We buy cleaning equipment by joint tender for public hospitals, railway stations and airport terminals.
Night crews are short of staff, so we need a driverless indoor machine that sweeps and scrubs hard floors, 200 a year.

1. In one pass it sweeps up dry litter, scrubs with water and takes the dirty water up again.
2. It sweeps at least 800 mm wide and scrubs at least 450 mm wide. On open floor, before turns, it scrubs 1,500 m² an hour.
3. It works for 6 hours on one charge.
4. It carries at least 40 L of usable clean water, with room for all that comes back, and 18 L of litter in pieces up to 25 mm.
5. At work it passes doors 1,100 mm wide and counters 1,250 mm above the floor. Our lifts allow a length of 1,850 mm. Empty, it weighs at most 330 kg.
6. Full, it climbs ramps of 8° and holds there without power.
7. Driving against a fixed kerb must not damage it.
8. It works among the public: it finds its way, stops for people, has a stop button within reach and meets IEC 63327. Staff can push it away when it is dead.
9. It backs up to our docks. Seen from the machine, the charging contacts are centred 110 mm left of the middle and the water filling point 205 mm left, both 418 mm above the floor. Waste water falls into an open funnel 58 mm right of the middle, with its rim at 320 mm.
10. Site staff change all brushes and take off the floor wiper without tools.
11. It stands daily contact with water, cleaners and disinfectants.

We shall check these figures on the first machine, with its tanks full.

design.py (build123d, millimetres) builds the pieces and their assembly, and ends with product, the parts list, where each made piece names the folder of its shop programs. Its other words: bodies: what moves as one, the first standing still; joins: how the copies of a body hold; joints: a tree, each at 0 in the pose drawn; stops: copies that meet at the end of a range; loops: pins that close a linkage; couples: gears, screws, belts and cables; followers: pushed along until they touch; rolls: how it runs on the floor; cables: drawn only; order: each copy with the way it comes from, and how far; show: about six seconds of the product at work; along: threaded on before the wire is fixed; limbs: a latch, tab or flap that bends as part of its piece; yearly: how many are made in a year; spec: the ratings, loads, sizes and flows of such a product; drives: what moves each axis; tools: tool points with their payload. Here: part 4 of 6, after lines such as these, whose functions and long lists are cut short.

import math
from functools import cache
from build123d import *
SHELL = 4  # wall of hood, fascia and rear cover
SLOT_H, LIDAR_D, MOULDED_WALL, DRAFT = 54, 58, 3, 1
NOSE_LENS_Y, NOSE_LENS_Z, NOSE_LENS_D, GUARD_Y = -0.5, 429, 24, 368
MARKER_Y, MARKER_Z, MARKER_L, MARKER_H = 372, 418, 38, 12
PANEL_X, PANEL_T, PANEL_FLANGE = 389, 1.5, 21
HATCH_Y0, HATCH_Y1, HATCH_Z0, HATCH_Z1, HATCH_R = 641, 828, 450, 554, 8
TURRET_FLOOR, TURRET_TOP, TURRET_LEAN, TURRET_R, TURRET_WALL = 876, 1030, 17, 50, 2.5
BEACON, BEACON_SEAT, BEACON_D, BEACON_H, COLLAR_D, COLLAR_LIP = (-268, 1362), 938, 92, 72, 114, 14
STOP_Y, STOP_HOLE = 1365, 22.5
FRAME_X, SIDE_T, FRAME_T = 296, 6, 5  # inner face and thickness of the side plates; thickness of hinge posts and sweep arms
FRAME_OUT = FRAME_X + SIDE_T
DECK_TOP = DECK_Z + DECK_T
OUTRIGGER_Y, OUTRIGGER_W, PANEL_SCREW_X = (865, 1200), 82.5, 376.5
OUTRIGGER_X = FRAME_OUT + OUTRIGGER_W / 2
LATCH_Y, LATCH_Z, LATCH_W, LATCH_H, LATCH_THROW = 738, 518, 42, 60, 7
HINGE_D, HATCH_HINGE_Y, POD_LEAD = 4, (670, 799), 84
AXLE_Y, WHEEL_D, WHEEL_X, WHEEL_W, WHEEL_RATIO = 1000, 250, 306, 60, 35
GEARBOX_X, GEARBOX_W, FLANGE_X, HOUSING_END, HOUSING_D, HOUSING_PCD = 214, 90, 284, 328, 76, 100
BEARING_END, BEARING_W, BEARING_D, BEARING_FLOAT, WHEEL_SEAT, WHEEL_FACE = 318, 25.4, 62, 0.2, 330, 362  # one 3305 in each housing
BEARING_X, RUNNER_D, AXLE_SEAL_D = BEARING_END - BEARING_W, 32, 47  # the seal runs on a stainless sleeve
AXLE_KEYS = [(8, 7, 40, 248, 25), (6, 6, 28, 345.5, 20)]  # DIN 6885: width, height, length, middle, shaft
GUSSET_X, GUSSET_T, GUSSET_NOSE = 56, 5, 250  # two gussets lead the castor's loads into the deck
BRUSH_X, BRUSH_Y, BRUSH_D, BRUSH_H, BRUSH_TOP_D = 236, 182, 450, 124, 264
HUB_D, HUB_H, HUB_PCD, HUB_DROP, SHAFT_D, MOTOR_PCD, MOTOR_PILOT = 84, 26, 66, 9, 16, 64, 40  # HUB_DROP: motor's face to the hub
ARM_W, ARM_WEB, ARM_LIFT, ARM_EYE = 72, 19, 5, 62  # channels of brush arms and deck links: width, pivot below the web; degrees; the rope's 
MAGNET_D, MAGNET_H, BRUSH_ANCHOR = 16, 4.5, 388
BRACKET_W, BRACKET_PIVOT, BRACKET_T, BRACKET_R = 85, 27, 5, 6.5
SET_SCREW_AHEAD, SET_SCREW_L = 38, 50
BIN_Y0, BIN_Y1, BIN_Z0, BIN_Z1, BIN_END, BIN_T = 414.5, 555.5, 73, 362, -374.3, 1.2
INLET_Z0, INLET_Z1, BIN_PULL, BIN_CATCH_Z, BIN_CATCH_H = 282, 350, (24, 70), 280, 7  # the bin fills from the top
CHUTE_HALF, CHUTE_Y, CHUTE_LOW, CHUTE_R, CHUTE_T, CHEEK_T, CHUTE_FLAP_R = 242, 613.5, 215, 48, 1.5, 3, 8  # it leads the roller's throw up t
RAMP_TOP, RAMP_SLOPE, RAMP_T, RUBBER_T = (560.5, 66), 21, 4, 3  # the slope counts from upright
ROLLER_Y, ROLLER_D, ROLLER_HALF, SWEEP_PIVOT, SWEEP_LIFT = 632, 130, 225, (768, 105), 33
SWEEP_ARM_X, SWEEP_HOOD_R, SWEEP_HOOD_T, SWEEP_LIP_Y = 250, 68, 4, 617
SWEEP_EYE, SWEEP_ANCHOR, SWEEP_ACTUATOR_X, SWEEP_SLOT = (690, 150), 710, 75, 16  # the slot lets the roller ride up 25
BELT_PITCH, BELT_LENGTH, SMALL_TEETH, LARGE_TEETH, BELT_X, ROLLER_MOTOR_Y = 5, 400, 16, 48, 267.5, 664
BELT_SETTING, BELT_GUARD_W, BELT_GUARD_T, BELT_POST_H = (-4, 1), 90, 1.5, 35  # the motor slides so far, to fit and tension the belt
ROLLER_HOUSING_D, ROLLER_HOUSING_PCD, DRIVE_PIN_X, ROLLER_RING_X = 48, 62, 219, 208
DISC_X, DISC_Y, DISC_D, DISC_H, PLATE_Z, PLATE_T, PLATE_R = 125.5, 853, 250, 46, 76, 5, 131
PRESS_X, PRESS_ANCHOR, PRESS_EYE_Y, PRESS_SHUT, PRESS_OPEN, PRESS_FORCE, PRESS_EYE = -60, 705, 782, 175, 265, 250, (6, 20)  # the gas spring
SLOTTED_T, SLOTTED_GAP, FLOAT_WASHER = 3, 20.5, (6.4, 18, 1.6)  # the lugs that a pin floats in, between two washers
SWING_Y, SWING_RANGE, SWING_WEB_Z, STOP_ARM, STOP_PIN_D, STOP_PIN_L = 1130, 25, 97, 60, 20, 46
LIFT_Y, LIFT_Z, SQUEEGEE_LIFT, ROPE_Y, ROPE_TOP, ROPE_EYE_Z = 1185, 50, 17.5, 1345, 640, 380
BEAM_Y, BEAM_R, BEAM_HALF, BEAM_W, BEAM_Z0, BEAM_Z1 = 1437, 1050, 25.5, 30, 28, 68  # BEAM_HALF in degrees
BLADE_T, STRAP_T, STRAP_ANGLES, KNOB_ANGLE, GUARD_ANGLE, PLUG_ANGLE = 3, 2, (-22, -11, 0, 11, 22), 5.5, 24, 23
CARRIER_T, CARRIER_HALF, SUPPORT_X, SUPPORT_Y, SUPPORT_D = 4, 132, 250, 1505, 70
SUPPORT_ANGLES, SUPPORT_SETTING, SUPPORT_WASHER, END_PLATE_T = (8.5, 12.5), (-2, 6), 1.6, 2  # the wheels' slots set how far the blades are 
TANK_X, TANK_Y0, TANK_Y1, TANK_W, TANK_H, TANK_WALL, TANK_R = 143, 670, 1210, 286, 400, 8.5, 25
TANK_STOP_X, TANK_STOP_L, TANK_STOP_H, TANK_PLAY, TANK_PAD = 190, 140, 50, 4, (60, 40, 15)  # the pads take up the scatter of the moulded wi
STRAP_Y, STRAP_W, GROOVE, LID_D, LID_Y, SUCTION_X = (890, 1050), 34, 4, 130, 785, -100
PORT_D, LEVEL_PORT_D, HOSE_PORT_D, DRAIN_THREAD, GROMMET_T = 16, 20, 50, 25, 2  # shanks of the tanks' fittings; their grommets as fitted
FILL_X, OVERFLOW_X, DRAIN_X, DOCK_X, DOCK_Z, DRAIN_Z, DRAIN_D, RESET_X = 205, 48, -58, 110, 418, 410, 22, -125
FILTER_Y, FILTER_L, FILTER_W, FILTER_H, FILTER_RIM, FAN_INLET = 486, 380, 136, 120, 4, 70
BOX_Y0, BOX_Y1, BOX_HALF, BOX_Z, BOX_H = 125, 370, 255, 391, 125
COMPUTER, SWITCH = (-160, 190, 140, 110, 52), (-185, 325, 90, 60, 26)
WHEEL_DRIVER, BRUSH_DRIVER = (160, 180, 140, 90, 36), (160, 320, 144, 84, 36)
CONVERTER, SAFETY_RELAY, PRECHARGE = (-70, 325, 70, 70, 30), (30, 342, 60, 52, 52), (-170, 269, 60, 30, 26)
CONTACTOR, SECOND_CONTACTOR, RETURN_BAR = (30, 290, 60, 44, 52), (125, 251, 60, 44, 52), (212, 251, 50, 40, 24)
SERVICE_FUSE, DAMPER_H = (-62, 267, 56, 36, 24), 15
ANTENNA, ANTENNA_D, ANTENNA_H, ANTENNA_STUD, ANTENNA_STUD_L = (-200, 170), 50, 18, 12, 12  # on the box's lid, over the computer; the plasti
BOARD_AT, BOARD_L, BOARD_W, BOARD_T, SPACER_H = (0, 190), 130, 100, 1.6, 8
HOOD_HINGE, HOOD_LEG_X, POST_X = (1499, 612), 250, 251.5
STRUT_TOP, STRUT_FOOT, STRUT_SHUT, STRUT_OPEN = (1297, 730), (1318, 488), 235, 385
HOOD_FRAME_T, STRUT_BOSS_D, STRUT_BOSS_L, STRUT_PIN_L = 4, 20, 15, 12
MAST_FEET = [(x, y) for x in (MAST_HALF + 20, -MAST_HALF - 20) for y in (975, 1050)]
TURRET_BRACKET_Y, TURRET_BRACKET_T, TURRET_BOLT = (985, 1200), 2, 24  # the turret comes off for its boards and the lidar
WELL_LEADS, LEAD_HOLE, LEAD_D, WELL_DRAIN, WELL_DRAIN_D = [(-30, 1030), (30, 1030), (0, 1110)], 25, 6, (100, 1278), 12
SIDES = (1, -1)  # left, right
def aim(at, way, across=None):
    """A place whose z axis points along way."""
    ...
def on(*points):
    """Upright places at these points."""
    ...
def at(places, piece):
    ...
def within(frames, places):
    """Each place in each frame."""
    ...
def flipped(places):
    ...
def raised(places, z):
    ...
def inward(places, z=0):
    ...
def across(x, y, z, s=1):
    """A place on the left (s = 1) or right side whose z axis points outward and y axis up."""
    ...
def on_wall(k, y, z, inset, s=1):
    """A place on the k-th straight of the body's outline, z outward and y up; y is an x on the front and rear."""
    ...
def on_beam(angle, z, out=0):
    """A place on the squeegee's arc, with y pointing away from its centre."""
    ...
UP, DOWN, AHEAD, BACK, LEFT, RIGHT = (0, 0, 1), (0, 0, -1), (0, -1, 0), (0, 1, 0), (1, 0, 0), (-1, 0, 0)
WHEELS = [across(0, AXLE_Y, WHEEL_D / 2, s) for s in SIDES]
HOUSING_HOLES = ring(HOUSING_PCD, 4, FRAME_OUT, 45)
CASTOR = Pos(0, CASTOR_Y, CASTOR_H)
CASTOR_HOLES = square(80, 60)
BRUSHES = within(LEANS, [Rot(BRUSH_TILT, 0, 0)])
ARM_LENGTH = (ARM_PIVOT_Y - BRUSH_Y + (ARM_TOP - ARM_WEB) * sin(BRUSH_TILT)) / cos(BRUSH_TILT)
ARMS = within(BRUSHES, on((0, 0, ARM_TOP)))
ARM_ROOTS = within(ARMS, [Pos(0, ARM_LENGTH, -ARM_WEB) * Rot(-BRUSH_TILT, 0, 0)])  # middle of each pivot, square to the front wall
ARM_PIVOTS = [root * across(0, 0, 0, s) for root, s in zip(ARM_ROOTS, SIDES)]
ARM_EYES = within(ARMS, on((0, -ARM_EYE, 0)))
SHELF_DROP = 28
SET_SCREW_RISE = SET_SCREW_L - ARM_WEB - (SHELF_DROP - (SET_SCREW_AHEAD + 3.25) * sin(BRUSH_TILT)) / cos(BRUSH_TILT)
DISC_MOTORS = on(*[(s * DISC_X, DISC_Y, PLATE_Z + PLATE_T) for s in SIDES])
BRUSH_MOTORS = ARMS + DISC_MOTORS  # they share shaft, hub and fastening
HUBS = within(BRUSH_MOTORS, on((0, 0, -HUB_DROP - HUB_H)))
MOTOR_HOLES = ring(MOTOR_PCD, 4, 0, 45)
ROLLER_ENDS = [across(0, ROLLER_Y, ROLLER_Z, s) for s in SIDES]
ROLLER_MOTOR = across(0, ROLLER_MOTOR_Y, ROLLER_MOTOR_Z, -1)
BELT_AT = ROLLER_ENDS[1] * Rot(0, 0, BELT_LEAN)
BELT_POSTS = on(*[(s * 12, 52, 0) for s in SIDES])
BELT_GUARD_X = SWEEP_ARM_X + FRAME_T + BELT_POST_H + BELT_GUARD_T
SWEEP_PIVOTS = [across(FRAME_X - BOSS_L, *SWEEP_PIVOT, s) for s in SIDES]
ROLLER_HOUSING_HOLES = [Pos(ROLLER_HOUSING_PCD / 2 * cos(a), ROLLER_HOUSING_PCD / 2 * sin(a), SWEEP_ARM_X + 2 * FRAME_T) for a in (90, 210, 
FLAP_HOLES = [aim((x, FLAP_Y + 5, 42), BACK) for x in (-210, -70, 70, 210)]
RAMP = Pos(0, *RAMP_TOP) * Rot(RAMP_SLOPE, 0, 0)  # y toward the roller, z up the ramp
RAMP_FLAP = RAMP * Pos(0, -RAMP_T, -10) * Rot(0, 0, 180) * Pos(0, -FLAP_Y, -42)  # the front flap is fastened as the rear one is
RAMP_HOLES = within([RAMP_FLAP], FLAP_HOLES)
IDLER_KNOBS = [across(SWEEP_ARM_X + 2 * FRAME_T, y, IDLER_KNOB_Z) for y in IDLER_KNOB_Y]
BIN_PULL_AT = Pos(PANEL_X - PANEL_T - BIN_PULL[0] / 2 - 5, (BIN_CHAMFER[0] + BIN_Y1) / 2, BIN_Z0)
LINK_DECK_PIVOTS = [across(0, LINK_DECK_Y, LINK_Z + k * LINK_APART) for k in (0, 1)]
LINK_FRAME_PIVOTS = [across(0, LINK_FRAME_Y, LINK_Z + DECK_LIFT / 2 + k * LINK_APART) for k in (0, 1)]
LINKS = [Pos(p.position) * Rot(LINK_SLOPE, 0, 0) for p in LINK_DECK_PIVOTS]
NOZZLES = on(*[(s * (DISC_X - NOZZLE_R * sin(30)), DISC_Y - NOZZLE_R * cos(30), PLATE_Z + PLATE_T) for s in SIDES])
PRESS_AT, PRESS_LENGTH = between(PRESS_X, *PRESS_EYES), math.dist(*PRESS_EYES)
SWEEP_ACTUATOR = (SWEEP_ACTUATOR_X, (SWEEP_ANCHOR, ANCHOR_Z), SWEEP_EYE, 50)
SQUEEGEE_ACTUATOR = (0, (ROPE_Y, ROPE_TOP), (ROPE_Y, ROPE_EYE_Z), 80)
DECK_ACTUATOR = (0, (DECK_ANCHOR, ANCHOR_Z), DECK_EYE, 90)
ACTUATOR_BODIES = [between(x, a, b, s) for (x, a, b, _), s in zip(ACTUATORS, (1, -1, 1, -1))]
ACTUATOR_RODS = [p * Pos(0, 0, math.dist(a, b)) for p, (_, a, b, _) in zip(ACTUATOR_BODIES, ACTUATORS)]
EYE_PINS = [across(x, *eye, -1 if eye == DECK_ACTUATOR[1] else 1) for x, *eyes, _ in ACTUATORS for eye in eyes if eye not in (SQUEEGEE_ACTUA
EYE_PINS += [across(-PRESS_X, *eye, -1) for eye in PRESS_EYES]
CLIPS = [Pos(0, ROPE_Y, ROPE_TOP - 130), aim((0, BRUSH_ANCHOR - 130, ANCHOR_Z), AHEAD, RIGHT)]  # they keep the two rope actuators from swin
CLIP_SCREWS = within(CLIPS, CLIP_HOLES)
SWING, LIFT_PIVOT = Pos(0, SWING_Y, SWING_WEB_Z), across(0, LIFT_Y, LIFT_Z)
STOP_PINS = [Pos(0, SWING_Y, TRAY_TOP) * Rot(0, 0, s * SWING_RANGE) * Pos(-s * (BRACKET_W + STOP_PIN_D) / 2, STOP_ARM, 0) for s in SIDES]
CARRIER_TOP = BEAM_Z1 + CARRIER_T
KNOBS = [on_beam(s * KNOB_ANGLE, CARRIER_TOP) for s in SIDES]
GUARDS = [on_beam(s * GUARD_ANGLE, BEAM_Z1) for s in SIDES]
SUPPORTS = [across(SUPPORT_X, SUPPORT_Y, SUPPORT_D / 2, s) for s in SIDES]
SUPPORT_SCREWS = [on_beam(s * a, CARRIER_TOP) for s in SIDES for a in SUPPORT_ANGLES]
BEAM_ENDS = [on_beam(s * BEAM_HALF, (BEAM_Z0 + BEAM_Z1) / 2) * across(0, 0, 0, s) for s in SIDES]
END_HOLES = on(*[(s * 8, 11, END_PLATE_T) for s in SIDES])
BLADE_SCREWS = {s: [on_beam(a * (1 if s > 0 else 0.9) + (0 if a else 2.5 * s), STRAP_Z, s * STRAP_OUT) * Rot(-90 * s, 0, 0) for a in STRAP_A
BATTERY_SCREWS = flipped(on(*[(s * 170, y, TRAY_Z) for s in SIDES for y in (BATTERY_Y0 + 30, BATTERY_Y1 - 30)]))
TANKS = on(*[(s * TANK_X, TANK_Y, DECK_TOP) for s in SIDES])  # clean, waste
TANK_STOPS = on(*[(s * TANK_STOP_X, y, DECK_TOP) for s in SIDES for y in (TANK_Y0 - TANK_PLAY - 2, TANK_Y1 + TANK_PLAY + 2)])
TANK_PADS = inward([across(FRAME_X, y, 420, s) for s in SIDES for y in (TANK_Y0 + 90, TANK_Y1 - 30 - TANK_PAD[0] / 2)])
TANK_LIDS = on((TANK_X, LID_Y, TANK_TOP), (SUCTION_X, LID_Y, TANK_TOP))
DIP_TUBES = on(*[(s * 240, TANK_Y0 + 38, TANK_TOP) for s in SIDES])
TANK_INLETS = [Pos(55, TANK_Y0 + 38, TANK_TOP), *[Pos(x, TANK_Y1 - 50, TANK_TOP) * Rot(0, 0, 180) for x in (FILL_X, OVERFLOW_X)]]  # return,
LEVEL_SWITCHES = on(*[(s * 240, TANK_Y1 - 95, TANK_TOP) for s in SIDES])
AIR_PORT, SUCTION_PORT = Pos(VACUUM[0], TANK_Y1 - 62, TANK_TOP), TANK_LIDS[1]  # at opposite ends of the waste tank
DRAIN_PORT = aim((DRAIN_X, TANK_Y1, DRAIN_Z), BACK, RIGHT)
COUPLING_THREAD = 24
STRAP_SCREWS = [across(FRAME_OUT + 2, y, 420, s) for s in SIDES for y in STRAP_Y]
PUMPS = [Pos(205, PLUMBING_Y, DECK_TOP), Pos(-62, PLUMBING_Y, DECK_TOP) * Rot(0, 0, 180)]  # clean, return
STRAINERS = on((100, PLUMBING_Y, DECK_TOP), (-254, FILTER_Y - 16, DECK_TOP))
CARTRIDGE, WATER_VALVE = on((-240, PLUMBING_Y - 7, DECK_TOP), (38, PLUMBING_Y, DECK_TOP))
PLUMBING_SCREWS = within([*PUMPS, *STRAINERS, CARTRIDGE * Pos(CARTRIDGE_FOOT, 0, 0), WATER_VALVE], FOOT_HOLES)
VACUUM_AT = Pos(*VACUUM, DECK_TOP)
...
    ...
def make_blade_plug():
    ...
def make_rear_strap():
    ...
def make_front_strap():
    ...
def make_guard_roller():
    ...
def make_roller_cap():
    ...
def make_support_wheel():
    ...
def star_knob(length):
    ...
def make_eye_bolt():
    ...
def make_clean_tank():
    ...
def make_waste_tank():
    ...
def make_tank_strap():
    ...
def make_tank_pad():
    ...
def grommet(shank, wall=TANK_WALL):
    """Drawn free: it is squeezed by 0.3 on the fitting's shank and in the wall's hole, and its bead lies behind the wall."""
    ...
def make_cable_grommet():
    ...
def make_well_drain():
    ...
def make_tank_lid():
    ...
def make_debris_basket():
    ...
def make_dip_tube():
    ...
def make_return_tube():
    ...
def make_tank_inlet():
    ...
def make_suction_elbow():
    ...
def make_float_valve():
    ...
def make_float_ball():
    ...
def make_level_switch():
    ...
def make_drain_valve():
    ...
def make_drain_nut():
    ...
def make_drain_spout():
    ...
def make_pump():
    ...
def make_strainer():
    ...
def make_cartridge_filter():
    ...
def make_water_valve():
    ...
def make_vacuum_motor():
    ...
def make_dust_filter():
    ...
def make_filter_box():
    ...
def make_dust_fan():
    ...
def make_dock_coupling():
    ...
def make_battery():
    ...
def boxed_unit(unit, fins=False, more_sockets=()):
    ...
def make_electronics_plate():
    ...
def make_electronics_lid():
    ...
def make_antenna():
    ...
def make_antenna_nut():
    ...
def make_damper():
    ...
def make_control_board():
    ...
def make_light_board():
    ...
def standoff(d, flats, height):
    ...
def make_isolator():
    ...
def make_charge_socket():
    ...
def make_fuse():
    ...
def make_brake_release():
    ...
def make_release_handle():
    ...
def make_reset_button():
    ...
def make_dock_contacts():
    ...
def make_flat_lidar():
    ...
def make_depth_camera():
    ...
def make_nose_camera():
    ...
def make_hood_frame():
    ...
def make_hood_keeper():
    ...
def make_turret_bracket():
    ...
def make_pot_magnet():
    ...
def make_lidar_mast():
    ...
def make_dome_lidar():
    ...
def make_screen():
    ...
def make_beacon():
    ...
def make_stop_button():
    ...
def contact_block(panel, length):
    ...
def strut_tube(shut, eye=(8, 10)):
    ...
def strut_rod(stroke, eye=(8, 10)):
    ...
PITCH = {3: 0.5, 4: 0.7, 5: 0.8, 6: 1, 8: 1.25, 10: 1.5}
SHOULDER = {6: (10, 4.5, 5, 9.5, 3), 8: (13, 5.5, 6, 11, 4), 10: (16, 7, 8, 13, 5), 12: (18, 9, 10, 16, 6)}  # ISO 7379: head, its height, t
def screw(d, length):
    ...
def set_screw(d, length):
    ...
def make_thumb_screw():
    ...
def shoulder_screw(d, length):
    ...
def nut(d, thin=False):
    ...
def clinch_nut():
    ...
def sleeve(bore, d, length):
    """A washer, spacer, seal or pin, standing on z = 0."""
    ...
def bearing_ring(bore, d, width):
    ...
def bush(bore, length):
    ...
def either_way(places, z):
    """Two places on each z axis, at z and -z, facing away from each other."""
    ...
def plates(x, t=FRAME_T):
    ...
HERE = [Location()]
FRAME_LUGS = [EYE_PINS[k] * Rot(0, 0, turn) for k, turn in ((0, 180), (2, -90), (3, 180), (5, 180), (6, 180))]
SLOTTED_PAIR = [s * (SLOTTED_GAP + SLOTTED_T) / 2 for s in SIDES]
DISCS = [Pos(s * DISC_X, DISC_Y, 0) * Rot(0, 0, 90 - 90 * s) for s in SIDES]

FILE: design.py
BRUSH_MAGNETS = flipped(within(HUBS, HUB_HOLES))
FLOAT_WASHERS = either_way([EYE_PINS[1], EYE_PINS[4]], 15 - FLOAT_WASHER[2])
EYE_BOLTS = [Pos(0, ROPE_Y, CARRIER_TOP), *ARM_EYES]
EYE_BOLT_NUTS = inward(EYE_BOLTS[:1], -CARRIER_T) + inward(ARM_EYES, -3)
SET_SCREWS = within(ARMS, on((0, ARM_LENGTH - SET_SCREW_AHEAD, 0)))
WIDE_PIVOTS = ARM_PIVOTS + flipped(LINK_DECK_PIVOTS) + LINK_FRAME_PIVOTS + [LIFT_PIVOT]  # bushed channels in U brackets
PIVOT_BUSHES = either_way(WIDE_PIVOTS, ARM_W / 2) + [across(SWEEP_ARM_X + FRAME_T, *SWEEP_PIVOT, s) for s in SIDES] + [across(HOOD_LEG_X, *HOOD_HINGE, s) for s in SIDES]
PIVOT_NUTS = inward(WIDE_PIVOTS, -BRACKET_W / 2) + raised(HOOD_PIVOTS, FRAME_T) + inward(SUPPORTS, -CARRIER_T)  # each locks a shoulder screw in its tapped cheek
PULLEYS = [ROLLER_MOTOR, ROLLER_ENDS[1]]
PULLEY_SCREWS = [p * aim((0, flat + length, PULLEY_SCREW_X), BACK) for p, flat, length in zip(PULLEYS, (4.5, HUB_FLAT), (6, 8))]
POD_CAMERAS = within(PODS, [pod_camera_seat()])
BOARDS = raised(on((*BOARD_AT, BOX_Z)) + LIGHT_SEATS, SPACER_H)
BEACON_AT = Pos(*BEACON, BEACON_SEAT)
STOP_AT = aim((0, STOP_Y, roof_z(0, STOP_Y) + 0.05), (0, roof_z(0, STOP_Y - 25) - roof_z(0, STOP_Y + 25), 50), LEFT)
LATCH_AT = across(PANEL_X, LATCH_Y, LATCH_Z)
MAST_BOLTS = on(*[(*p, TURRET_FLOOR + 3) for p in MAST_FEET])

# Socket cap screws: thread, length, and where their heads bear
SCREWS = {
    "Drive screw": (8, 30, within(WHEELS, HOUSING_HOLES)),
    "Wheel screw": (8, 25, raised(WHEELS, WHEEL_FACE + 4)),
    "Castor screw": (8, 12, inward(within([CASTOR], CASTOR_HOLES), -3)),
    "Motor screw": (6, 12, inward(within(ARMS, MOTOR_HOLES), -3)),
    "Disc motor screw": (6, 16, inward(within(DISC_MOTORS, MOTOR_HOLES), -PLATE_T)),
    "Hub screw": (6, 16, inward(HUBS, -3)),
    "Flap screw": (4, 10, FLAP_HOLES + RAMP_HOLES),
    "Housing screw": (5, 10, within(ROLLER_ENDS, ROLLER_HOUSING_HOLES)),
    "Roller motor screw": (5, 12, raised(within([ROLLER_MOTOR], MOTOR_HOLES), SWEEP_ARM_X + FRAME_T)),
    "Belt guard screw": (4, 8, raised(within([BELT_AT], BELT_POSTS), BELT_GUARD_X)),
    "Clip screw": (4, 8, CLIP_SCREWS),
    "Blade screw": (5, 16, BLADE_SCREWS[1] + BLADE_SCREWS[-1]),
    "Bracket screw": (6, 12, SUPPORT_SCREWS),
    "End screw": (3, 8, within(BEAM_ENDS, END_HOLES)),
    "Battery screw": (8, 20, BATTERY_SCREWS),
    "Strap screw": (6, 8, STRAP_SCREWS),
    "Foot screw": (5, 10, PLUMBING_SCREWS),
    "Vacuum screw": (6, 12, within([VACUUM_AT], VACUUM_HOLES)),
    "Filter screw": (5, 12, within([FILTER_AT], FILTER_HOLES)),
    "Fan screw": (4, 12, flipped(within([FAN_AT], FAN_HOLES))),
    "Damper screw": (6, 12, raised(BUFFERS, BOX_Z - DECK_TOP)),
    "Unit screw": (4, 8, UNIT_SCREWS),
    "Lid screw": (4, 6, LID_SCREWS),
    "Board screw": (3, 6, raised(SPACERS, SPACER_H + BOARD_T)),
    "Service screw": (5, 10, SERVICE_SCREWS),
    "Dock screw": (5, 16, DOCK_SCREWS),
    "Lidar screw": (4, 10, within(FLAT_LIDARS, LIDAR_HOLES)),
    "Camera screw": (4, 10, CAMERA_SCREWS + within(POD_CAMERAS, POD_SCREWS)),
    "Cover screw": (5, 8, within(COVER_BRACKETS, [BRACKET_HOLE])),
    "Mast screw": (5, 14, MAST_BOLTS),
    "Turret screw": (5, 14, inward(TURRET_HOLES, -SHELL - HOOD_FRAME_T)),
    "Dome screw": (3, 8, inward(within([DOME_AT], DOME_HOLES), -3)),
    "Beacon screw": (4, 12, inward(within([BEACON_AT], BEACON_HOLES), -MOULDED_WALL)),
}


def screws(name):
    d, length, places = SCREWS[name]
    return at(places, screw(d, length))


if __name__ == "__main__":
    assembly = Compound(children=[
        make_deck(),  # Deck
        *at(plates(FRAME_X, SIDE_T), make_side_plate()),  # Side plate
        make_front_wall(),  # Front wall
        make_rear_wall(),  # Rear wall
        make_battery_tray(),  # Battery tray
        make_bin_rail(),  # Bin rail
        make_bin_stop(),  # Bin stop
        make_chute(),  # Chute
        *at(plates(CHUTE_HALF, CHEEK_T), make_chute_cheek()),  # Chute cheek
        RAMP * make_ramp_bar(),  # Ramp bar
        *at(TANK_STOPS, make_tank_stop()),  # Tank stop
        CASTOR * make_castor_plate(),  # Castor plate
        *at(on(*[(s * GUSSET_X, 0, 0) for s in SIDES]), make_castor_gusset()),  # Castor gusset
        *at([root * Rot(0, 90 - 90 * s, 0) for root, s in zip(ARM_ROOTS, SIDES)], make_arm_bracket()),  # Arm bracket
        *at(within(ARM_ROOTS, on((0, BRACKET_PIVOT, -SHELF_DROP))), make_arm_shelf()),  # Arm shelf
        Pos(LINK_FRAME_PIVOTS[0].position) * make_link_bracket(),  # Link bracket
        *at(on(*[(s * OUTRIGGER_X, y, 0) for s in SIDES for y in OUTRIGGER_Y]), make_outrigger()),  # Outrigger
        *at(FRAME_LUGS, make_lug()),  # Frame lug
        *at(plates(POST_X), make_hinge_post()),  # Hinge post
        make_dock_plate(),  # Dock plate
        make_actuator_post(),  # Actuator post
        make_camera_plate(),  # Camera plate
        *at(SWEEP_PIVOTS, make_pivot_boss()),  # Pivot boss
        SWING * Pos(0, 0, 1) * make_swing_post(),  # Swing post
        *at(raised(STOP_PINS, -STOP_PIN_L), make_stop_pin()),  # Stop pin
        *at(STRUT_BOSSES, make_strut_boss()),  # Strut boss

        *at(WHEELS, make_bearing_housing()),  # Bearing housing
        *at(WHEELS, make_axle()),  # Axle
        *at(raised(WHEELS, BEARING_X), bearing_ring(25, 40, BEARING_W)),  # Axle bearing inner
        *at(raised(WHEELS, BEARING_X), bearing_ring(40, BEARING_D, BEARING_W)),  # Axle bearing outer
        *at(raised(WHEELS, HOUSING_END - 7), sleeve(RUNNER_D, AXLE_SEAL_D, 7)),  # Axle seal
        *at(WHEELS, make_axle_sleeve()),  # Axle sleeve
        *at(WHEELS, parallel_key(*AXLE_KEYS[0])),  # Gearbox key
        *at(WHEELS, parallel_key(*AXLE_KEYS[1])),  # Wheel key
        *at(WHEELS, make_gearbox()),  # Wheel gearbox
        *at(WHEELS, make_gearbox_output()),  # Gearbox output
        *at(WHEELS, make_wheel_stator()),  # Wheel stator
        *at(WHEELS, make_wheel_rotor()),  # Wheel rotor
        *at(WHEELS, make_wheel_brake()),  # Wheel brake
        *at(WHEELS, make_wheel_encoder()),  # Wheel encoder
        *screws("Drive screw"),  # Drive screw
        *at(WHEELS, make_wheel_centre()),  # Wheel centre
        *at(WHEELS, make_tyre()),  # Tyre
        *at(raised(WHEELS, WHEEL_FACE), sleeve(8.4, 30, 4)),  # Wheel washer
        *screws("Wheel screw"),  # Wheel screw
        CASTOR * make_castor_top(),  # Castor top
        CASTOR * make_castor_fork(),  # Castor fork
        CASTOR * CASTOR_AXLE * make_castor_wheel(),  # Castor wheel
        *screws("Castor screw"),  # Castor screw

        *at(ARMS, make_brush_arm()),  # Brush arm
        *at(raised(SET_SCREWS, SET_SCREW_RISE), set_screw(8, SET_SCREW_L)),  # Height screw
        *at(SET_SCREWS + inward(SET_SCREWS, -3), nut(8, thin=True)),  # Height nut
        *at(ARMS, make_side_brush_motor()),  # Side brush motor
        *at(ARMS, make_brush_shaft()),  # Side brush shaft
        *at(BRUSHES, make_side_brush()),  # Side brush
        *at(raised(BRUSHES, BRUSH_H - MAGNET_H - BRUSH_PLATE[2]), sleeve(*BRUSH_PLATE)),  # Side brush plate
        *at(BRUSH_MOTORS, parallel_key(*HUB_KEY)),  # Hub key
        *at(HUBS, make_brush_hub()),  # Brush hub
        *at(inward(HUBS), sleeve(6.4, 25, 3)),  # Hub washer
        *screws("Hub screw"),  # Hub screw
        *at(BRUSH_MAGNETS, make_pot_magnet()),  # Brush magnet
        *screws("Motor screw"),  # Motor screw
        *at(raised(WIDE_PIVOTS, BRACKET_T - BRACKET_W / 2), shoulder_screw(10, 80)),  # Long pivot
        *at(flipped(SWEEP_PIVOTS + HOOD_PIVOTS), shoulder_screw(10, 10)),  # Short pivot
        *at(PIVOT_BUSHES, bush(10, 7)),  # Pivot bush
        *at(PIVOT_NUTS, nut(8)),  # Pivot nut

        make_scrub_plate(),  # Scrub plate
        Pos(LINK_DECK_PIVOTS[0].position) * Rot(0, 0, 180) * make_link_bracket(),  # Deck tower
        *at([EYE_PINS[4] * Pos(0, 0, x) for x in SLOTTED_PAIR], make_deck_lug()),  # Deck lug
        EYE_PINS[7] * make_lug(),  # Spring lug
        PRESS_AT * strut_tube(PRESS_SHUT, PRESS_EYE),  # Deck spring
        PRESS_AT * Pos(0, 0, PRESS_LENGTH) * strut_rod(PRESS_OPEN - PRESS_SHUT, PRESS_EYE),  # Deck spring rod
        *at(LINKS, make_deck_link()),  # Deck link
        *at(DISCS, make_skirt_band()),  # Skirt band
        *at(DISCS, make_skirt()),  # Skirt
        *at(NOZZLES, make_nozzle()),  # Nozzle
        *at(DISC_MOTORS, make_disc_motor()),  # Disc motor
        *at(DISC_MOTORS, make_brush_shaft()),  # Disc shaft
        *screws("Disc motor screw"),  # Disc motor screw
        *at(on(*[(s * DISC_X, DISC_Y, 0) for s in SIDES]), make_disc_brush()),  # Disc brush
        *at(raised(HUBS[2:], -MAGNET_H - BRUSH_PLATE[2]), sleeve(*BRUSH_PLATE)),  # Disc brush plate

        plates(SWEEP_ARM_X)[1] * make_sweep_arm(),  # Sweep arm
        Pos(SWEEP_ARM_X, 0, 0) * make_idler_arm(),  # Idler arm
        Pos(SWEEP_ARM_X, 0, 0) * make_idler_plate(),  # Idler plate
        Pos(SWEEP_ARM_X + FRAME_T, 0, 0) * make_idler_bar(),  # Idler bar
        *at(IDLER_KNOBS, star_knob(2 * FRAME_T)),  # Idler knob
        *at(plates(SWEEP_ARM_X - RUBBER_T, RUBBER_T), make_roller_skirt()),  # Roller skirt
        make_chute_flap(),  # Chute flap
        make_sweep_hood(),  # Sweep hood
        *at(on(*[(SWEEP_ACTUATOR_X + x, 0, 0) for x in SLOTTED_PAIR]), make_sweep_lug()),  # Sweep lug
        make_flap(),  # Flap
        RAMP_FLAP * make_front_flap(),  # Front flap
        *at([Location(), RAMP_FLAP], make_flap_strap()),  # Flap strap
        *screws("Flap screw"),  # Flap screw
        ROLLER_ENDS[0] * make_roller(),  # Roller brush
        *at(raised(ROLLER_ENDS, ROLLER_RING_X), make_roller_ring()),  # Roller O-ring
        *at(ROLLER_ENDS, make_roller_hub()),  # Roller hub
        *at(within(ROLLER_ENDS, [aim((-22.5, 0, DRIVE_PIN_X), LEFT)]), sleeve(0, 6, 45)),  # Drive pin
        *at(raised(ROLLER_ENDS, SWEEP_ARM_X - 6), bearing_ring(15, 21.4, 11)),  # Roller bearing inner
        *at(raised(ROLLER_ENDS, SWEEP_ARM_X - 6), bearing_ring(21.4, 35, 11)),  # Roller bearing outer
        *at(ROLLER_ENDS, make_roller_housing()),  # Roller housing
        *screws("Housing screw"),  # Housing screw
        ROLLER_MOTOR * make_roller_motor(),  # Roller motor
        ROLLER_MOTOR * make_roller_rotor(),  # Roller rotor
        *screws("Roller motor screw"),  # Roller motor screw
        PULLEYS[0] * make_small_pulley(),  # Small pulley
        PULLEYS[1] * make_large_pulley(),  # Large pulley
        PULLEY_SCREWS[0] * set_screw(4, 6),  # Small pulley screw
        PULLEY_SCREWS[1] * set_screw(4, 8),  # Large pulley screw
        BELT_AT * make_belt(),  # Belt
        *at(raised(within([BELT_AT], BELT_POSTS), SWEEP_ARM_X + FRAME_T), standoff(4, 7, BELT_POST_H)),  # Belt guard post
        BELT_AT * make_belt_guard(),  # Belt guard
        *screws("Belt guard screw"),  # Belt guard screw
        make_bin_trough(),  # Bin trough
        make_bin_front(),  # Bin front
        make_bin_end(),  # Bin end
        make_bin_door(),  # Bin door
        BIN_PULL_AT * make_bin_pull(),  # Bin pull
        aim((BIN_END - BIN_T - BIN_CATCH_H, FILTER_Y, BIN_CATCH_Z), LEFT) * make_bin_catch(),  # Bin magnet
        make_dust_seal(),  # Dust seal

        *at(ACTUATOR_BODIES[::3], actuator_body(SWEEP_ACTUATOR[3])),  # Short actuator
        *at(ACTUATOR_RODS[::3], actuator_rod(SWEEP_ACTUATOR[3])),  # Short actuator rod
        ACTUATOR_BODIES[1] * actuator_body(SQUEEGEE_ACTUATOR[3]),  # Squeegee actuator
        ACTUATOR_RODS[1] * actuator_rod(SQUEEGEE_ACTUATOR[3]),  # Squeegee actuator rod
        ACTUATOR_BODIES[2] * actuator_body(DECK_ACTUATOR[3]),  # Deck actuator
        ACTUATOR_RODS[2] * actuator_rod(DECK_ACTUATOR[3]),  # Deck actuator rod
        *at(raised(EYE_PINS, -15), shoulder_screw(6, 30)),  # Eye pin
        *at(inward(EYE_PINS, -15), nut(5)),  # Eye nut
        *at(FLOAT_WASHERS, sleeve(*FLOAT_WASHER)),  # Float washer
        *at(CLIPS, make_tube_clip()),  # Tube clip
        *screws("Clip screw"),  # Clip screw

        make_swing_bracket(),  # Swing bracket
        SWING * Pos(0, 0, -SWING_HUB_H) * make_swing_hub(),  # Swing hub
        *at([SWING, *inward([SWING], -SWING_HUB_H)], bush(12, 12)),  # Swing bush
        *at(inward([SWING], 1), shoulder_screw(12, 40)),  # Swing pivot
        make_carrier(),  # Carrier
        Pos(0, BEAM_Y, CARRIER_TOP) * make_hose_neck(),  # Hose neck
        *at(EYE_BOLTS, make_eye_bolt()),  # Eye bolt
        *at(EYE_BOLT_NUTS, nut(6)),  # Eye bolt nut
        make_squeegee_beam(),  # Squeegee beam
        make_rear_blade(),  # Rear blade
        make_front_blade(),  # Front blade
        *at([on_beam(s * PLUG_ANGLE, 0) for s in SIDES], make_blade_plug()),  # Blade plug
        make_rear_strap(),  # Rear strap
        make_front_strap(),  # Front strap
        *screws("Blade screw"),  # Blade screw
        *at(BEAM_ENDS, make_beam_end()),  # Beam end
        *screws("End screw"),  # End screw
        *at(KNOBS, star_knob(20)),  # Star knob
        *at(GUARDS, make_guard_roller()),  # Guard roller
        *at(GUARDS, make_roller_cap()),  # Roller cap
        *at(GUARDS, shoulder_screw(10, 16)),  # Guard pivot
        make_wheel_bracket_left(),  # Wheel bracket left
        make_wheel_bracket_right(),  # Wheel bracket right
        *screws("Bracket screw"),  # Bracket screw
        *at(SUPPORTS, sleeve(8.4, 16, SUPPORT_WASHER)),  # Support washer
        *at(raised(SUPPORTS, SUPPORT_WASHER + 12.5), make_support_wheel()),  # Support wheel
        *at(raised(SUPPORTS, SUPPORT_WASHER), shoulder_screw(10, 25)),  # Support pivot

        TANKS[0] * make_clean_tank(),  # Clean tank
        TANKS[1] * make_waste_tank(),  # Waste tank
        *at(on(*[(0, y, 0) for y in STRAP_Y]), make_tank_strap()),  # Tank strap
        *screws("Strap screw"),  # Strap screw
        *at(TANK_PADS, make_tank_pad()),  # Tank pad
        *at(TANK_LIDS, grommet(LID_D)),  # Lid seal

        *at(DIP_TUBES + TANK_INLETS, grommet(PORT_D)),  # Port grommet
        *at(LEVEL_SWITCHES, grommet(LEVEL_PORT_D)),  # Level grommet
        AIR_PORT * grommet(HOSE_PORT_D),  # Hose grommet
        TANK_LIDS[0] * make_tank_lid(),  # Tank lid
        DIP_TUBES[0] * make_dip_tube(),  # Dip tube
        DIP_TUBES[1] * make_return_tube(),  # Return tube
        *at(TANK_INLETS, make_tank_inlet()),  # Tank inlet
        *at(LEVEL_SWITCHES, make_level_switch()),  # Level switch
        AIR_PORT * Rot(0, 0, 180) * make_float_valve(),  # Float valve
        AIR_PORT * make_float_ball(),  # Float ball
        SUCTION_PORT * Rot(0, 0, 180) * make_suction_elbow(),  # Suction elbow
        SUCTION_PORT * make_debris_basket(),  # Debris basket
        DRAIN_PORT * make_drain_valve(),  # Drain valve
        DRAIN_PORT * make_drain_nut(),  # Drain nut
        COUPLINGS[0] * make_dock_coupling(),  # Dock coupling
        COUPLINGS[1] * make_drain_spout(),  # Drain spout
        *at(PUMPS, make_pump()),  # Pump
        *at(STRAINERS, make_strainer()),  # Strainer
        CARTRIDGE * make_cartridge_filter(),  # Cartridge filter
        WATER_VALVE * make_water_valve(),  # Water valve
        *screws("Foot screw"),  # Foot screw
        VACUUM_AT * make_vacuum_motor(),  # Vacuum motor
        *screws("Vacuum screw"),  # Vacuum screw
        FILTER_AT * make_dust_filter(),  # Dust filter
        FILTER_AT * Pos(0, 0, FILTER_RIM) * make_filter_box(),  # Filter box
        *screws("Filter screw"),  # Filter screw
        FAN_AT * make_dust_fan(),  # Dust fan
        *screws("Fan screw"),  # Fan screw

        make_battery(),  # Battery
        *screws("Battery screw"),  # Battery screw
        *at([*BUFFERS, HOOD_CATCH, *HOOD_BUFFERS], make_damper()),  # Damper
        HOOD_CATCH * Pos(0, 0, DAMPER_H) * make_pot_magnet(),  # Hood magnet
        make_electronics_plate(),  # Electronics plate
        *screws("Damper screw"),  # Damper screw
        boxed_unit(COMPUTER, fins=True, more_sockets=[ANTENNA_SOCKET]),  # Computer
        boxed_unit(SWITCH),  # Ethernet switch
        boxed_unit(WHEEL_DRIVER, fins=True),  # Wheel driver
        boxed_unit(BRUSH_DRIVER, fins=True),  # Brush driver
        boxed_unit(CONVERTER),  # Converter
        boxed_unit(SAFETY_RELAY),  # Safety relay
        *at(on((0, 0, 0), (SECOND_CONTACTOR[0] - CONTACTOR[0], SECOND_CONTACTOR[1] - CONTACTOR[1], 0)), boxed_unit(CONTACTOR)),  # Contactor
        boxed_unit(PRECHARGE),  # Precharge relay
        boxed_unit(RETURN_BAR),  # Return bar
        boxed_unit(SERVICE_FUSE),  # Service fuse
        *screws("Unit screw"),  # Unit screw
        *at(SPACERS, standoff(3, 5.5, SPACER_H)),  # Standoff
        BOARDS[0] * make_control_board(),  # Control board
        *at(BOARDS[1:], make_light_board()),  # Light board
        *screws("Board screw"),  # Board screw
        make_electronics_lid(),  # Electronics lid
        ANTENNA_AT * make_antenna(),  # Antenna
        *at(inward([ANTENNA_AT], -2), make_antenna_nut()),  # Antenna nut
        *screws("Lid screw"),  # Lid screw
        SERVICE[0] * make_isolator(),  # Isolator
        SERVICE[1] * make_charge_socket(),  # Charge socket
        SERVICE[2] * make_fuse(),  # Main fuse
        SERVICE[3] * make_brake_release(),  # Brake release
        SERVICE[3] * make_release_handle(),  # Release handle
        *screws("Service screw"),  # Service screw
        DOCK_AT * make_dock_contacts(),  # Dock contacts
        *screws("Dock screw"),  # Dock screw
        RESET_AT * make_reset_button(),  # Reset button
        RESET_AT * contact_block(4, 36),  # Reset contacts
        *at(FLAT_LIDARS, make_flat_lidar()),  # Flat lidar
        *screws("Lidar screw"),  # Lidar screw
        *at([FRONT_CAMERA, *POD_CAMERAS], make_depth_camera()),  # Depth camera
        NOSE_CAMERA * make_nose_camera(),  # Nose camera
        *screws("Camera screw"),  # Camera screw

        make_fascia(),  # Fascia
        *at(POCKETS[:2], make_front_pocket()),  # Front pocket
        make_window(),  # Camera window
        *at([across(on_wall(1, MARKER_Y, 0, 0).position.X, MARKER_Y, MARKER_Z, s) for s in SIDES], make_marker_lamp()),  # Marker lamp
        *at(BRUSH_GUARDS, make_brush_guard()),  # Brush guard
        *at([guard * Pos(0, 0, -5 - RUBBER_T / 2) * Rot(0, 90 - 90 * s, 0) for guard, s in zip(BRUSH_GUARDS, SIDES)], make_brush_skirt()),  # Brush skirt
        make_rear_cover(),  # Rear cover
        *at(POCKETS[2:], make_rear_pocket()),  # Rear pocket
        *at(PODS, make_camera_pod()),  # Camera pod
        *at(COVER_BRACKETS, make_cover_bracket()),  # Cover bracket
        *screws("Cover screw"),  # Cover screw
        make_side_panel_left(),  # Side panel left
        make_side_panel_right(),  # Side panel right
        *at(PANEL_SCREWS, make_thumb_screw()),  # Panel screw
        make_hatch(),  # Hatch
        Pos(PANEL_X - PANEL_T, HATCH_HINGE_Y[0] + 15, HATCH_Z1) * make_hatch_stop(),  # Hatch stop
        *at(HATCH_HINGES, make_hinge_pin_half()),  # Hinge pin half
        *at(HATCH_HINGES, make_hinge_sleeve_half()),  # Hinge sleeve half
        LATCH_AT * make_latch_body(),  # Latch
        LATCH_AT * make_latch_slider(),  # Latch slider

        make_hood(),  # Hood
        make_hood_tail(),  # Hood tail
        make_light_guide(),  # Light strip
        aim((0, NOSE_LENS_Y, NOSE_LENS_Z), AHEAD) * make_nose_lens(),  # Nose lens
        make_hood_frame(),  # Hood frame
        *at(KEEPERS, make_hood_keeper()),  # Hood keeper
        *at(on(*[(*p, TURRET_FLOOR) for p in WELL_LEADS]), make_cable_grommet()),  # Cable grommet
        Pos(*WELL_DRAIN, TURRET_FLOOR) * make_well_drain(),  # Well drain
        make_lidar_mast(),  # Lidar mast
        *screws("Mast screw"),  # Mast screw
        *at(inward(MAST_BOLTS, -7 - SHELL), clinch_nut()),  # Mast nut
        DOME_AT * make_dome_lidar(),  # Dome lidar
        *screws("Dome screw"),  # Dome screw
        make_light_band(),  # Light band
        make_turret(),  # Turret
        make_turret_cap(),  # Turret cap
        *at(TURRET_BRACKETS, make_turret_bracket()),  # Turret bracket
        *at(raised(TURRET_HOLES, TURRET_BRACKET_T), clinch_nut()),  # Turret nut
        *screws("Turret screw"),  # Turret screw
        SCREEN_SEAT * make_screen(),  # Touch screen
        BEACON_AT * make_beacon_collar(),  # Beacon collar
        BEACON_AT * make_beacon(),  # Beacon
        *screws("Beacon screw"),  # Beacon screw
        STOP_AT * make_stop_button(),  # Stop button
        STOP_AT * contact_block(SHELL + 0.15, 48),  # Stop contacts
        *at(STRUTS, strut_tube(STRUT_SHUT)),  # Gas spring
        *at(raised(STRUTS, STRUT_LENGTH), strut_rod(STRUT_OPEN - STRUT_SHUT)),  # Gas spring rod
        *at(raised(STRUT_BOSSES, STRUT_BOSS_L), shoulder_screw(8, STRUT_PIN_L)),  # Strut pin
    ])

# ---------------------------------------------------------------- product
S235, S355, STAINLESS, SHEET_ALU, BAR_ALU = "mild steel S235", "structural steel S355", "stainless steel 304", "aluminium 5052-H32", "aluminium 6061-T6"
BLACK, GREY, WHITE = "black paint", "#38393b paint", "white paint"


def xyz(v):
    return [round(c, 4) for c in (v.position if isinstance(v, Location) else Vector(v))]


def z_of(place):
    return xyz(place.z_axis.direction)


def copies(name, *numbers):
    """The names of these copies; a range gives them all."""
    return [f"{name}-{k}" for n in numbers or (1,) for k in (n if isinstance(n, range) else (n,))]


def every(name, count=None):
    return copies(name, range(1, 1 + (count or len(SCREWS[name][2]))))


def nth(k, *names):
    return [f"{name}-{k}" for name in names]


def made(material, finish, *names, **more):
    return {name: {"folder": name.lower().replace(" ", "_"), "material": material, "finish": finish, **more} for name in names}


def bought(what, finish, grams, material="steel", **more):
    return {"bought": what, "finish": finish, "grams": grams, "material": material, **more}


def tapped(d, places, depth, pitch=None):
    return [{"male": False, "d": d, "pitch": pitch or PITCH[d], "from": xyz(p), "to": xyz(p * Pos(0, 0, -depth))} for p in places]


def stud(d, start, end, pitch=None):
    return [{"male": True, "d": d, "pitch": pitch or PITCH[d], "from": [0, 0, start], "to": [0, 0, end]}]


def pivot_screw(d, length):
    thread, run = SHOULDER[d][2:4]
    return bought(f"shoulder screw {d} x {length}, M{thread}, to ISO 7379, stainless A2", "stainless steel", round(shoulder_screw(d, length).volume * 0.0079), "stainless steel", threads=stud(thread, 0, -run))


def key(width, height, length, *_):
    return bought(f"shaft key {width} x {height} x {length}, round ends, to DIN 6885", "steel", round(width * height * length * 0.0075))


WHEEL_DRIVE = f"servo motor 24 V 500 W, hollow-shaft bevel gearbox {WHEEL_RATIO}:1, spring brake 3.2 N m with Bowden hand release, encoder 1024 lines"
DRIVE_WHEEL = f"drive wheel {WHEEL_D} x {WHEEL_W}, polyurethane on ductile iron, bore 20 with keyway, 300 kg"
CASTOR_UNIT = "plate swivel castor, polyurethane wheel 100 x 32, holes 80 x 60, 150 kg"
SIDE_MOTOR, DISC_MOTOR = "worm gear motor 24 V 80 W, 30:1, 100 rpm, sealed", "planetary gear motor 24 V 300 W, 12:1, 240 rpm, sealed"
BELT_MOTOR = "brushless motor 24 V 300 W, 2400 rpm, sealed"
LIFT_UNIT = "electric linear actuator 24 V, 1500 N, 6 mm/s, stroke {}, self-locking, with end switches and position feedback"
FLOAT_UNIT, HINGE_UNIT, LATCH_UNIT = "ball float shut-off with demister mesh and barbed tank elbow 38", "weld-on hinge 4 x 36, steel", "flush slam latch 42 x 60, spring-loaded, snap-in"
STRUT_UNIT = f"gas spring with eyes 8/18, stroke {STRUT_OPEN - STRUT_SHUT}, length {STRUT_OPEN}, 200 N"
PRESS_UNIT = f"gas spring with eyes 8/18, stainless, stroke {PRESS_OPEN - PRESS_SHUT}, length {PRESS_OPEN}, {PRESS_FORCE} N"
BASKET_UNIT = f"push-in tank lid {LID_D} with barbed elbow 38 and debris basket"
RELEASE_UNIT = "pull control for two Bowden cables, with twist lock"
SIDE_BROOM, DISC_BROOM = (f"{kind}, polypropylene bristles, with a steel plate for a magnetic hub" for kind in (f"side broom {BRUSH_D}", f"scrubbing disc brush {DISC_D}"))
POT_MAGNET = bought(f"pot magnet {MAGNET_D} x {MAGNET_H} with M6 stud, neodymium, nickel plated, 75 N", "zinc steel", 9, threads=stud(6, 0, -8))
BEARINGS = [("Axle", "3305-2RS, double-row angular contact, 25 x 62 x 25.4", (110, 240)), ("Roller", "6202-2RS, 15 x 35 x 11", (14, 31))]
BRUSH_MOTOR_TAPS, BRUSH_SHAFT_TAP = tapped(6, flipped(MOTOR_HOLES), 12), tapped(6, inward(HERE, 1 - HUB_DROP - HUB_H), 18)

PIECES = {
    **made(S235, BLACK, "Deck", "Side plate", "Front wall", "Rear wall", "Bin rail", "Castor plate", "Castor gusset", "Arm bracket", "Arm shelf", "Link bracket", "Outrigger", "Frame lug",
           "Hinge post", "Dock plate", "Actuator post", "Camera plate", "Pivot boss", "Swing post", "Stop pin", "Strut boss", "Brush arm", "Sweep arm", "Sweep hood", "Sweep lug", "Swing bracket", "Swing hub",
           "Bin stop", "Chute", "Chute cheek", "Ramp bar", "Tank stop", "Idler arm", "Idler plate", "Idler bar"),
    **made(S355, BLACK, "Battery tray", "Hood frame"),
    **made(S235, "zinc steel", "Cover bracket", "Tank strap", "Hood keeper", "Turret bracket"),
    **made(S235, GREY, "Side panel left", "Side panel right", "Hatch", "Hatch stop"),
    **made("steel C45", "blackened steel", "Axle"),
    **made(STAINLESS, "stainless steel", "Scrub plate", "Deck tower", "Deck lug", "Spring lug", "Deck link", "Skirt band", "Flap strap", "Belt guard", "Bin trough", "Bin front"),
    **made(STAINLESS, GREY, "Bin door"),
    **made(STAINLESS, BLACK, "Carrier", "Hose neck", "Rear strap", "Front strap", "Wheel bracket left", "Wheel bracket right", "Beam end"),
    **made("stainless steel 430", "stainless steel", "Bin end"),
    **made("stainless steel 303", "stainless steel", "Roller hub", "Axle sleeve"),
    **made(BAR_ALU, "aluminium", "Bearing housing", "Brush hub", "Roller housing"),
    **made("aluminium 6063-T6", BLACK, "Squeegee beam"),
    **made(SHEET_ALU, "aluminium", "Electronics plate", "Electronics lid", "Lidar mast"),
    **made("rubber NR", "black rubber", "Flap", "Skirt", "Rear blade", "Front blade", "Blade plug", "Front flap", "Roller skirt", "Chute flap", "Brush skirt"),
    **made("acetal (POM)", "#38393b plastic", "Guard roller"),
    **made("HDPE", "#c9ced2 plastic", "Clean tank", "Waste tank"),
    **made("ABS", WHITE, "Hood", "Hood tail", "Turret", "Turret cap", "Beacon collar"),
    **made("ABS", GREY, "Fascia", "Rear cover"),
    **made("ABS", "black plastic", "Filter box", "Dust seal"),
    **made("PC", "#3d3a14 plastic", "Light band"),
    **made("acrylic", "#202226 plastic", "Camera window"),
    **made("ABS", "#1b1b1d plastic", "Front pocket", "Rear pocket", "Camera pod"),
    **made("ASA", "#1b1b1d plastic", "Brush guard"),
    **made("FR4", "green", "Control board", "Light board"),
    **{name: {"bought": f"ISO4762 M{d}x{length}"} for name, (d, length, _) in SCREWS.items()},
    **{f"{place} bearing {ring_}": bought(f"ball bearing {size}", "steel", grams) for place, size, weights in BEARINGS for ring_, grams in zip(("inner", "outer"), weights)},
    "Height screw": {"bought": f"ISO4026 M8x{SET_SCREW_L}"},
    "Height nut": {"bought": "ISO4035 M8"},
    "Small pulley screw": {"bought": "ISO4026 M4x6"},
    "Large pulley screw": {"bought": "ISO4026 M4x8"},
    "Pivot nut": {"bought": "ISO4032 M8"},
    "Eye bolt nut": {"bought": "ISO7040 M6"},
    "Eye nut": {"bought": "ISO7040 M5"},
    "Mast nut": {"bought": "CLINCH M5"},
    "Turret nut": {"bought": "CLINCH M5"},
    "Roller O-ring": {"bought": "ORING 39.5x2.5"},
    "Drive pin": {"bought": "ISO2338 6x45"},
    "Support washer": {"bought": "ISO7089 M8"},
    "Float washer": bought("large washer M6, 6.4 x 18 x 1.6, stainless", "stainless steel", 3, "stainless steel"),
    "Panel screw": bought("knurled thumb screw M4 x 6, stainless", "stainless steel", 5, "stainless steel", threads=stud(4, 0, -6)),
    "Long pivot": pivot_screw(10, 80), "Short pivot": pivot_screw(10, 10), "Eye pin": pivot_screw(6, 30), "Swing pivot": pivot_screw(12, 40),
    "Guard pivot": pivot_screw(10, 16), "Support pivot": pivot_screw(10, 25), "Strut pin": pivot_screw(8, STRUT_PIN_L),
    "Gearbox key": key(*AXLE_KEYS[0]), "Wheel key": key(*AXLE_KEYS[1]), "Hub key": key(*HUB_KEY),
    "Wheel washer": bought("end washer M8, 30 x 4, zinc steel", "zinc steel", 20),
    "Hub washer": bought("end washer M6, 25 x 3, zinc steel", "zinc steel", 11),
    "Pivot bush": bought("flanged plain bush 10 x 12 x 7, flange 18, acetal", "dark grey plastic", 1, "acetal (POM)"),
    "Swing bush": bought("flanged plain bush 12 x 14 x 12, flange 20, acetal", "dark grey plastic", 1, "acetal (POM)"),
    "Axle seal": bought(f"radial lip seal {RUNNER_D} x {AXLE_SEAL_D} x 7 with dust lip, NBR", "black rubber", 11, "rubber NBR"),
    "Wheel gearbox": bought(WHEEL_DRIVE, "aluminium", 2600, "aluminium", threads=tapped(8, raised(HOUSING_HOLES, FLANGE_X - FRAME_OUT), 16)),
    "Gearbox output": bought(WHEEL_DRIVE, "steel", 1400),
    "Wheel stator": bought(WHEEL_DRIVE, BLACK, 2300),
    "Wheel rotor": bought(WHEEL_DRIVE, "steel", 1100),
    "Wheel brake": bought(WHEEL_DRIVE, "zinc steel", 900),
    "Wheel encoder": bought(WHEEL_DRIVE, "black plastic", 90, "PA6"),
    "Wheel centre": bought(DRIVE_WHEEL, BLACK, 5100, "ductile iron"),
    "Tyre": bought(DRIVE_WHEEL, "#2a2a2c rubber", 750, "polyurethane"),
    "Castor top": bought(CASTOR_UNIT, "zinc steel", 310),
    "Castor fork": bought(CASTOR_UNIT, "zinc steel", 380),
    "Castor wheel": bought(CASTOR_UNIT, "#2a2a2c rubber", 330, "polyurethane"),
    "Side brush motor": bought(SIDE_MOTOR, BLACK, 2100, threads=BRUSH_MOTOR_TAPS),
    "Side brush shaft": bought(SIDE_MOTOR, "steel", 300, threads=BRUSH_SHAFT_TAP),
    "Disc motor": bought(DISC_MOTOR, BLACK, 5400, threads=BRUSH_MOTOR_TAPS),
    "Disc shaft": bought(DISC_MOTOR, "steel", 300, threads=BRUSH_SHAFT_TAP),
    "Side brush": bought(SIDE_BROOM, "#3a3a3c plastic", 1340, "PP"),
    "Side brush plate": bought(SIDE_BROOM, "zinc steel", 60),
    "Disc brush": bought(DISC_BROOM, "#3a3a3c plastic", 790, "PP"),
    "Disc brush plate": bought(DISC_BROOM, "zinc steel", 60),
    "Roller brush": bought(f"roller broom {ROLLER_D} x {2 * ROLLER_HALF}, polypropylene bristles", "#3a3a3c plastic", 1600, "PP"),
    "Nozzle": bought("hose nozzle 10, M10x1, brass", "brass", 20, "brass", threads=stud(10, 0, -8, 1)),
    "Roller motor": bought(BELT_MOTOR, BLACK, 2500, threads=tapped(5, raised(MOTOR_HOLES, SWEEP_ARM_X), 12)),
    "Roller rotor": bought(BELT_MOTOR, "steel", 1100),
    "Small pulley": bought(f"timing pulley HTD 5M, {SMALL_TEETH} teeth, for 9 belt, bore 10", "aluminium", 22, "aluminium", threads=tapped(4, [aim((0, 11, PULLEY_SCREW_X), BACK)], 6)),
    "Large pulley": bought(f"timing pulley HTD 5M, {LARGE_TEETH} teeth, for 9 belt, bore 15", "aluminium", 155, "aluminium", threads=tapped(4, [aim((0, 15, PULLEY_SCREW_X), BACK)], 7.5)),
    "Belt": bought(f"timing belt round-tooth 5 mm, 9 wide, endless, {BELT_LENGTH} long", "black rubber", 15, "rubber", flexible=True),
    "Belt guard post": bought(f"male-female hexagon standoff M4 x {BELT_POST_H} + 8, 7 across flats, stainless", "stainless steel", 12, threads=stud(4, 0, -8) + tapped(4, [Pos(0, 0, BELT_POST_H)], 8)),
    "Bin magnet": bought(f"flat pot magnet 25 x {BIN_CATCH_H}, ferrite, 40 N", "zinc steel", 18),
    "Bin pull": bought("recessed pull 70 x 24", "black plastic", 14, "PA6"),
    "Hood magnet": POT_MAGNET, "Brush magnet": POT_MAGNET,
    "Short actuator": bought(LIFT_UNIT.format(SWEEP_ACTUATOR[3]), "aluminium", 680, "aluminium"),
    "Short actuator rod": bought(LIFT_UNIT.format(SWEEP_ACTUATOR[3]), "stainless steel", 190),
    "Squeegee actuator": bought(LIFT_UNIT.format(SQUEEGEE_ACTUATOR[3]), "aluminium", 715, "aluminium"),
    "Squeegee actuator rod": bought(LIFT_UNIT.format(SQUEEGEE_ACTUATOR[3]), "stainless steel", 255),
    "Deck actuator": bought(LIFT_UNIT.format(DECK_ACTUATOR[3]), "aluminium", 725, "aluminium"),
    "Deck actuator rod": bought(LIFT_UNIT.format(DECK_ACTUATOR[3]), "stainless steel", 275),
    "Deck spring": bought(PRESS_UNIT, "stainless steel", 100, "stainless steel"),
    "Deck spring rod": bought(PRESS_UNIT, "chrome", 70, "stainless steel"),
    "Tube clip": bought("pipe clip 33 with a two-hole foot, stainless", "stainless steel", 56, "stainless steel"),
    "Eye bolt": bought("eye bolt M6, stainless", "stainless steel", 25, threads=stud(6, 0, -13)),
    "Star knob": bought("star knob 40, M8x20 stud, DIN 6336", "black plastic", 30, "PA6", threads=stud(8, 0, -20)),
    "Idler knob": bought("star knob 40, M8x10 stud, DIN 6336", "black plastic", 26, "PA6", threads=stud(8, 0, -2 * FRAME_T)),
    "Roller cap": bought("soft rubber plug for an 18 hole, EPDM", "#38393b rubber", 1, "rubber EPDM"),
    "Support wheel": bought(f"wheel {SUPPORT_D} x 22, polyurethane, plain bore 10", "#2a2a2c rubber", 90, "polyurethane"),
    **{name: bought(f"tank grommet, EPDM, bore {d}, for a {d + 2 * GROMMET_T} hole", "black rubber", round(d / 5), "rubber EPDM")
       for name, d in (("Lid seal", LID_D), ("Port grommet", PORT_D), ("Level grommet", LEVEL_PORT_D), ("Hose grommet", HOSE_PORT_D))},
    "Cable grommet": bought(f"sealing grommet, EPDM, for a {LEAD_HOLE} hole and a {LEAD_D} cable", "black rubber", 5, "rubber EPDM"),
    "Well drain": bought("flush drain fitting with 10 mm barb", "white plastic", 3, "ABS"),
    "Tank pad": bought("self-adhesive foam pad, EPDM, {} x {} x {}".format(*TANK_PAD), "black foam", 5, "foam"),
    "Tank lid": bought(f"push-in inspection lid {LID_D}", "black plastic", 190, "PP"),
    "Dip tube": bought("barbed tank elbow 10 with dip tube", "white plastic", 22, "PP"),
    "Return tube": bought("barbed tank elbow 10 with short dip tube", "white plastic", 19, "PP"),
    "Tank inlet": bought("barbed tank elbow 10", "white plastic", 6, "PP"),
    "Level switch": bought("two-point float level switch, 340 long", "white plastic", 70, "PP"),
    "Float valve": bought(FLOAT_UNIT, "black plastic", 80, "PP"),
    "Float ball": bought(FLOAT_UNIT, "white plastic", 8, "PP"),
    "Suction elbow": bought(BASKET_UNIT, "black plastic", 120, "PP"),
    "Debris basket": bought(BASKET_UNIT, "black plastic", 115, "PP"),
    "Drain valve": bought("motor ball valve 24 V 5 W, DN20, two-wire auto-return, shut without power, with hand override and sealing flange M25x1.5", "blue plastic", 380, "PP", threads=stud(DRAIN_THREAD, 0, -17, 1.5)),
    "Drain nut": bought("tank pick-up bend with back nut M25x1.5, nylon", "black plastic", 18, "PA6", threads=tapped(DRAIN_THREAD, [Pos(0, 0, -TANK_WALL)], 8, 1.5)),
    "Dock coupling": bought("self-sealing docking coupling M24x1.5 with 10 mm barb", "stainless steel", 150, threads=stud(COUPLING_THREAD, 0, -12, 1.5)),
    "Drain spout": bought(f"bulkhead elbow M24x1.5 with {DRAIN_D} mm barbs", "black plastic", 25, "PP", threads=stud(COUPLING_THREAD, 0, -12, 1.5)),
    "Pump": bought("diaphragm pump 24 V 30 W, 3 L/min", "black plastic", 750, "PP"),
    "Strainer": bought("water strainer 80 mesh, 10 mm barbs", "white plastic", 110, "PP"),
    "Cartridge filter": bought("cartridge water filter 5 inch on its stand, 10 mm barbs", "blue plastic", 850, "PP"),
    "Water valve": bought("solenoid water valve 24 V 6 W, one inlet, two outlets", "black plastic", 220, "PA6"),
    "Vacuum motor": bought("two-stage bypass vacuum motor 24 V 400 W, 14 kPa, with muffler", "zinc steel", 3100),
    "Dust filter": bought("pleated polyester panel filter 340 x 100 with gasket flange", "white plastic", 450, "PET"),
    "Dust fan": bought("radial blower 24 V 90 W with finger guard", "black plastic", 1100, "PA6", threads=tapped(4, inward(FAN_HOLES, 3), 11)),
    "Battery": bought("LiFePO4 battery 25.6 V 200 Ah with BMS, protection and thermistors, 200 A, two switched charge ports fused 60 A", "#2b3a55 paint", 44000, threads=tapped(8, BATTERY_SCREWS, 24)),
    "Damper": bought("rubber buffer mount 20 x 15 M6, stud 8 mm and tapped hole", "black rubber", 16, "rubber", threads=stud(6, 0, -8) + tapped(6, [Pos(0, 0, DAMPER_H)], 9)),
    "Computer": bought("fanless navigation computer 12 V 40 W with IMU, CAN, Wi-Fi and 4G", "dark grey paint", 1300, "aluminium"),
    "Antenna": bought(f"screw-mount puck antenna {ANTENNA_D}, Wi-Fi and 4G, stud M12x1, with lead", "black plastic", 60, "ABS", threads=stud(ANTENNA_STUD, 0, -ANTENNA_STUD_L, 1)),
    "Antenna nut": bought("panel nut M12x1, brass, nickel plated", "zinc steel", 5, "brass", threads=tapped(ANTENNA_STUD, [Pos(0, 0, 4)], 4, 1)),
    "Ethernet switch": bought("Ethernet switch, 6 ports with 12 V passive PoE, 12 V 3 W", "dark grey paint", 220),
    "Wheel driver": bought("dual servo driver 24 V, 2 x 50 A peak, CAN, brake outputs, safe torque off", "aluminium", 750, "aluminium"),
    "Brush driver": bought("cleaning-motor driver 24 V, 14 channels, 4 position inputs, 100 A, CAN", "aluminium", 700, "aluminium"),
    "Converter": bought("DC-DC converter 24 V to 12 V, 120 W, with fused outputs", "aluminium", 300, "aluminium"),
    "Safety relay": bought("two-channel safety controller 24 V with monitored reset and contactor feedback", "yellow plastic", 160, "PA6"),
    "Contactor": bought("DC contactor 24 V, 200 A, with mirror contact", "black plastic", 430, "PA6"),
    "Precharge relay": bought("precharge relay 24 V with 22 ohm resistor", "black plastic", 90, "PA6"),
    "Return bar": bought("busbar 250 A with four studs", "black plastic", 140, "brass"),
    "Service fuse": bought("blade fuse block with return bar, four fuses 2 to 7.5 A", "black plastic", 70, "PA6"),
    "Standoff": bought("brass board standoff M3, 8 high, with stud", "brass", 2, "brass", threads=stud(3, 0, -6) + tapped(3, [Pos(0, 0, SPACER_H)], 6)),
    "Isolator": bought("battery isolator switch 48 V, 200 A", "red plastic", 260, "PA6"),
    "Charge socket": bought("charging socket 50 A with bracket", "grey plastic", 130, "PC"),
    "Main fuse": bought("bolt-down fuse 175 A in its holder", "black plastic", 140, "PA6"),
    "Brake release": bought(RELEASE_UNIT, "black plastic", 110, "PA6"),
    "Release handle": bought(RELEASE_UNIT, "red plastic", 30, "PA6"),
    "Reset button": bought("push button head for a 22.5 hole, IP67", "blue plastic", 15, "PA6", threads=stud(22, 0, -14, 1)),
    "Reset contacts": bought("contact block, 1 NO, with ring nut", "black plastic", 25, "PA6", threads=tapped(22, [Pos(0, 0, -4)], 16, 1)),
    "Dock contacts": bought("charging contact block, 2 poles, 50 A", "black plastic", 320, "PA6", threads=tapped(5, [aim((s * 45, 0, 0), DOWN) for s in SIDES], 14)),
    "Flat lidar": bought("2D lidar 12 V 2 W, 270 degrees, Ethernet, with two switched outputs for its stopping field", "#55575a plastic", 230, "PC"),
    "Depth camera": bought("depth camera, USB 3, 5 V 2 W", "#17181a plastic", 75, "aluminium", threads=tapped(4, raised(POD_SCREWS, -MOULDED_WALL), 8)),
    "Nose camera": bought("colour camera, USB, 5 V 1 W", "black plastic", 45, "aluminium", threads=tapped(4, flipped(on((-14, 0, 0), (14, 0, 0))), 8)),
    "Nose lens": bought(f"camera cover glass {NOSE_LENS_D} in a bezel", "#77797c plastic", 4, "glass"),
    "Marker lamp": bought("LED marker lamp 24 V 0.5 W, oval 38 x 12", "#1b1b1d plastic", 7, "PC"),
    "Hinge pin half": bought(HINGE_UNIT, GREY, 5),
    "Hinge sleeve half": bought(HINGE_UNIT, GREY, 4),
    "Latch": bought(LATCH_UNIT, "#38393b plastic", 28, "PA6"),
    "Latch slider": bought(LATCH_UNIT, "black plastic", 8, "PA6"),
    "Light strip": bought("soft LED strip 5 x 4 in polyurethane, amber, 24 V 17 W, 3.4 m", "#c98a1c plastic", 95, "TPU"),
    "Dome lidar": bought("3D lidar 12 V 7 W, 360 degrees, Ethernet", "#4c5a6b plastic", 270, "aluminium", threads=tapped(3, flipped(DOME_HOLES), 8)),
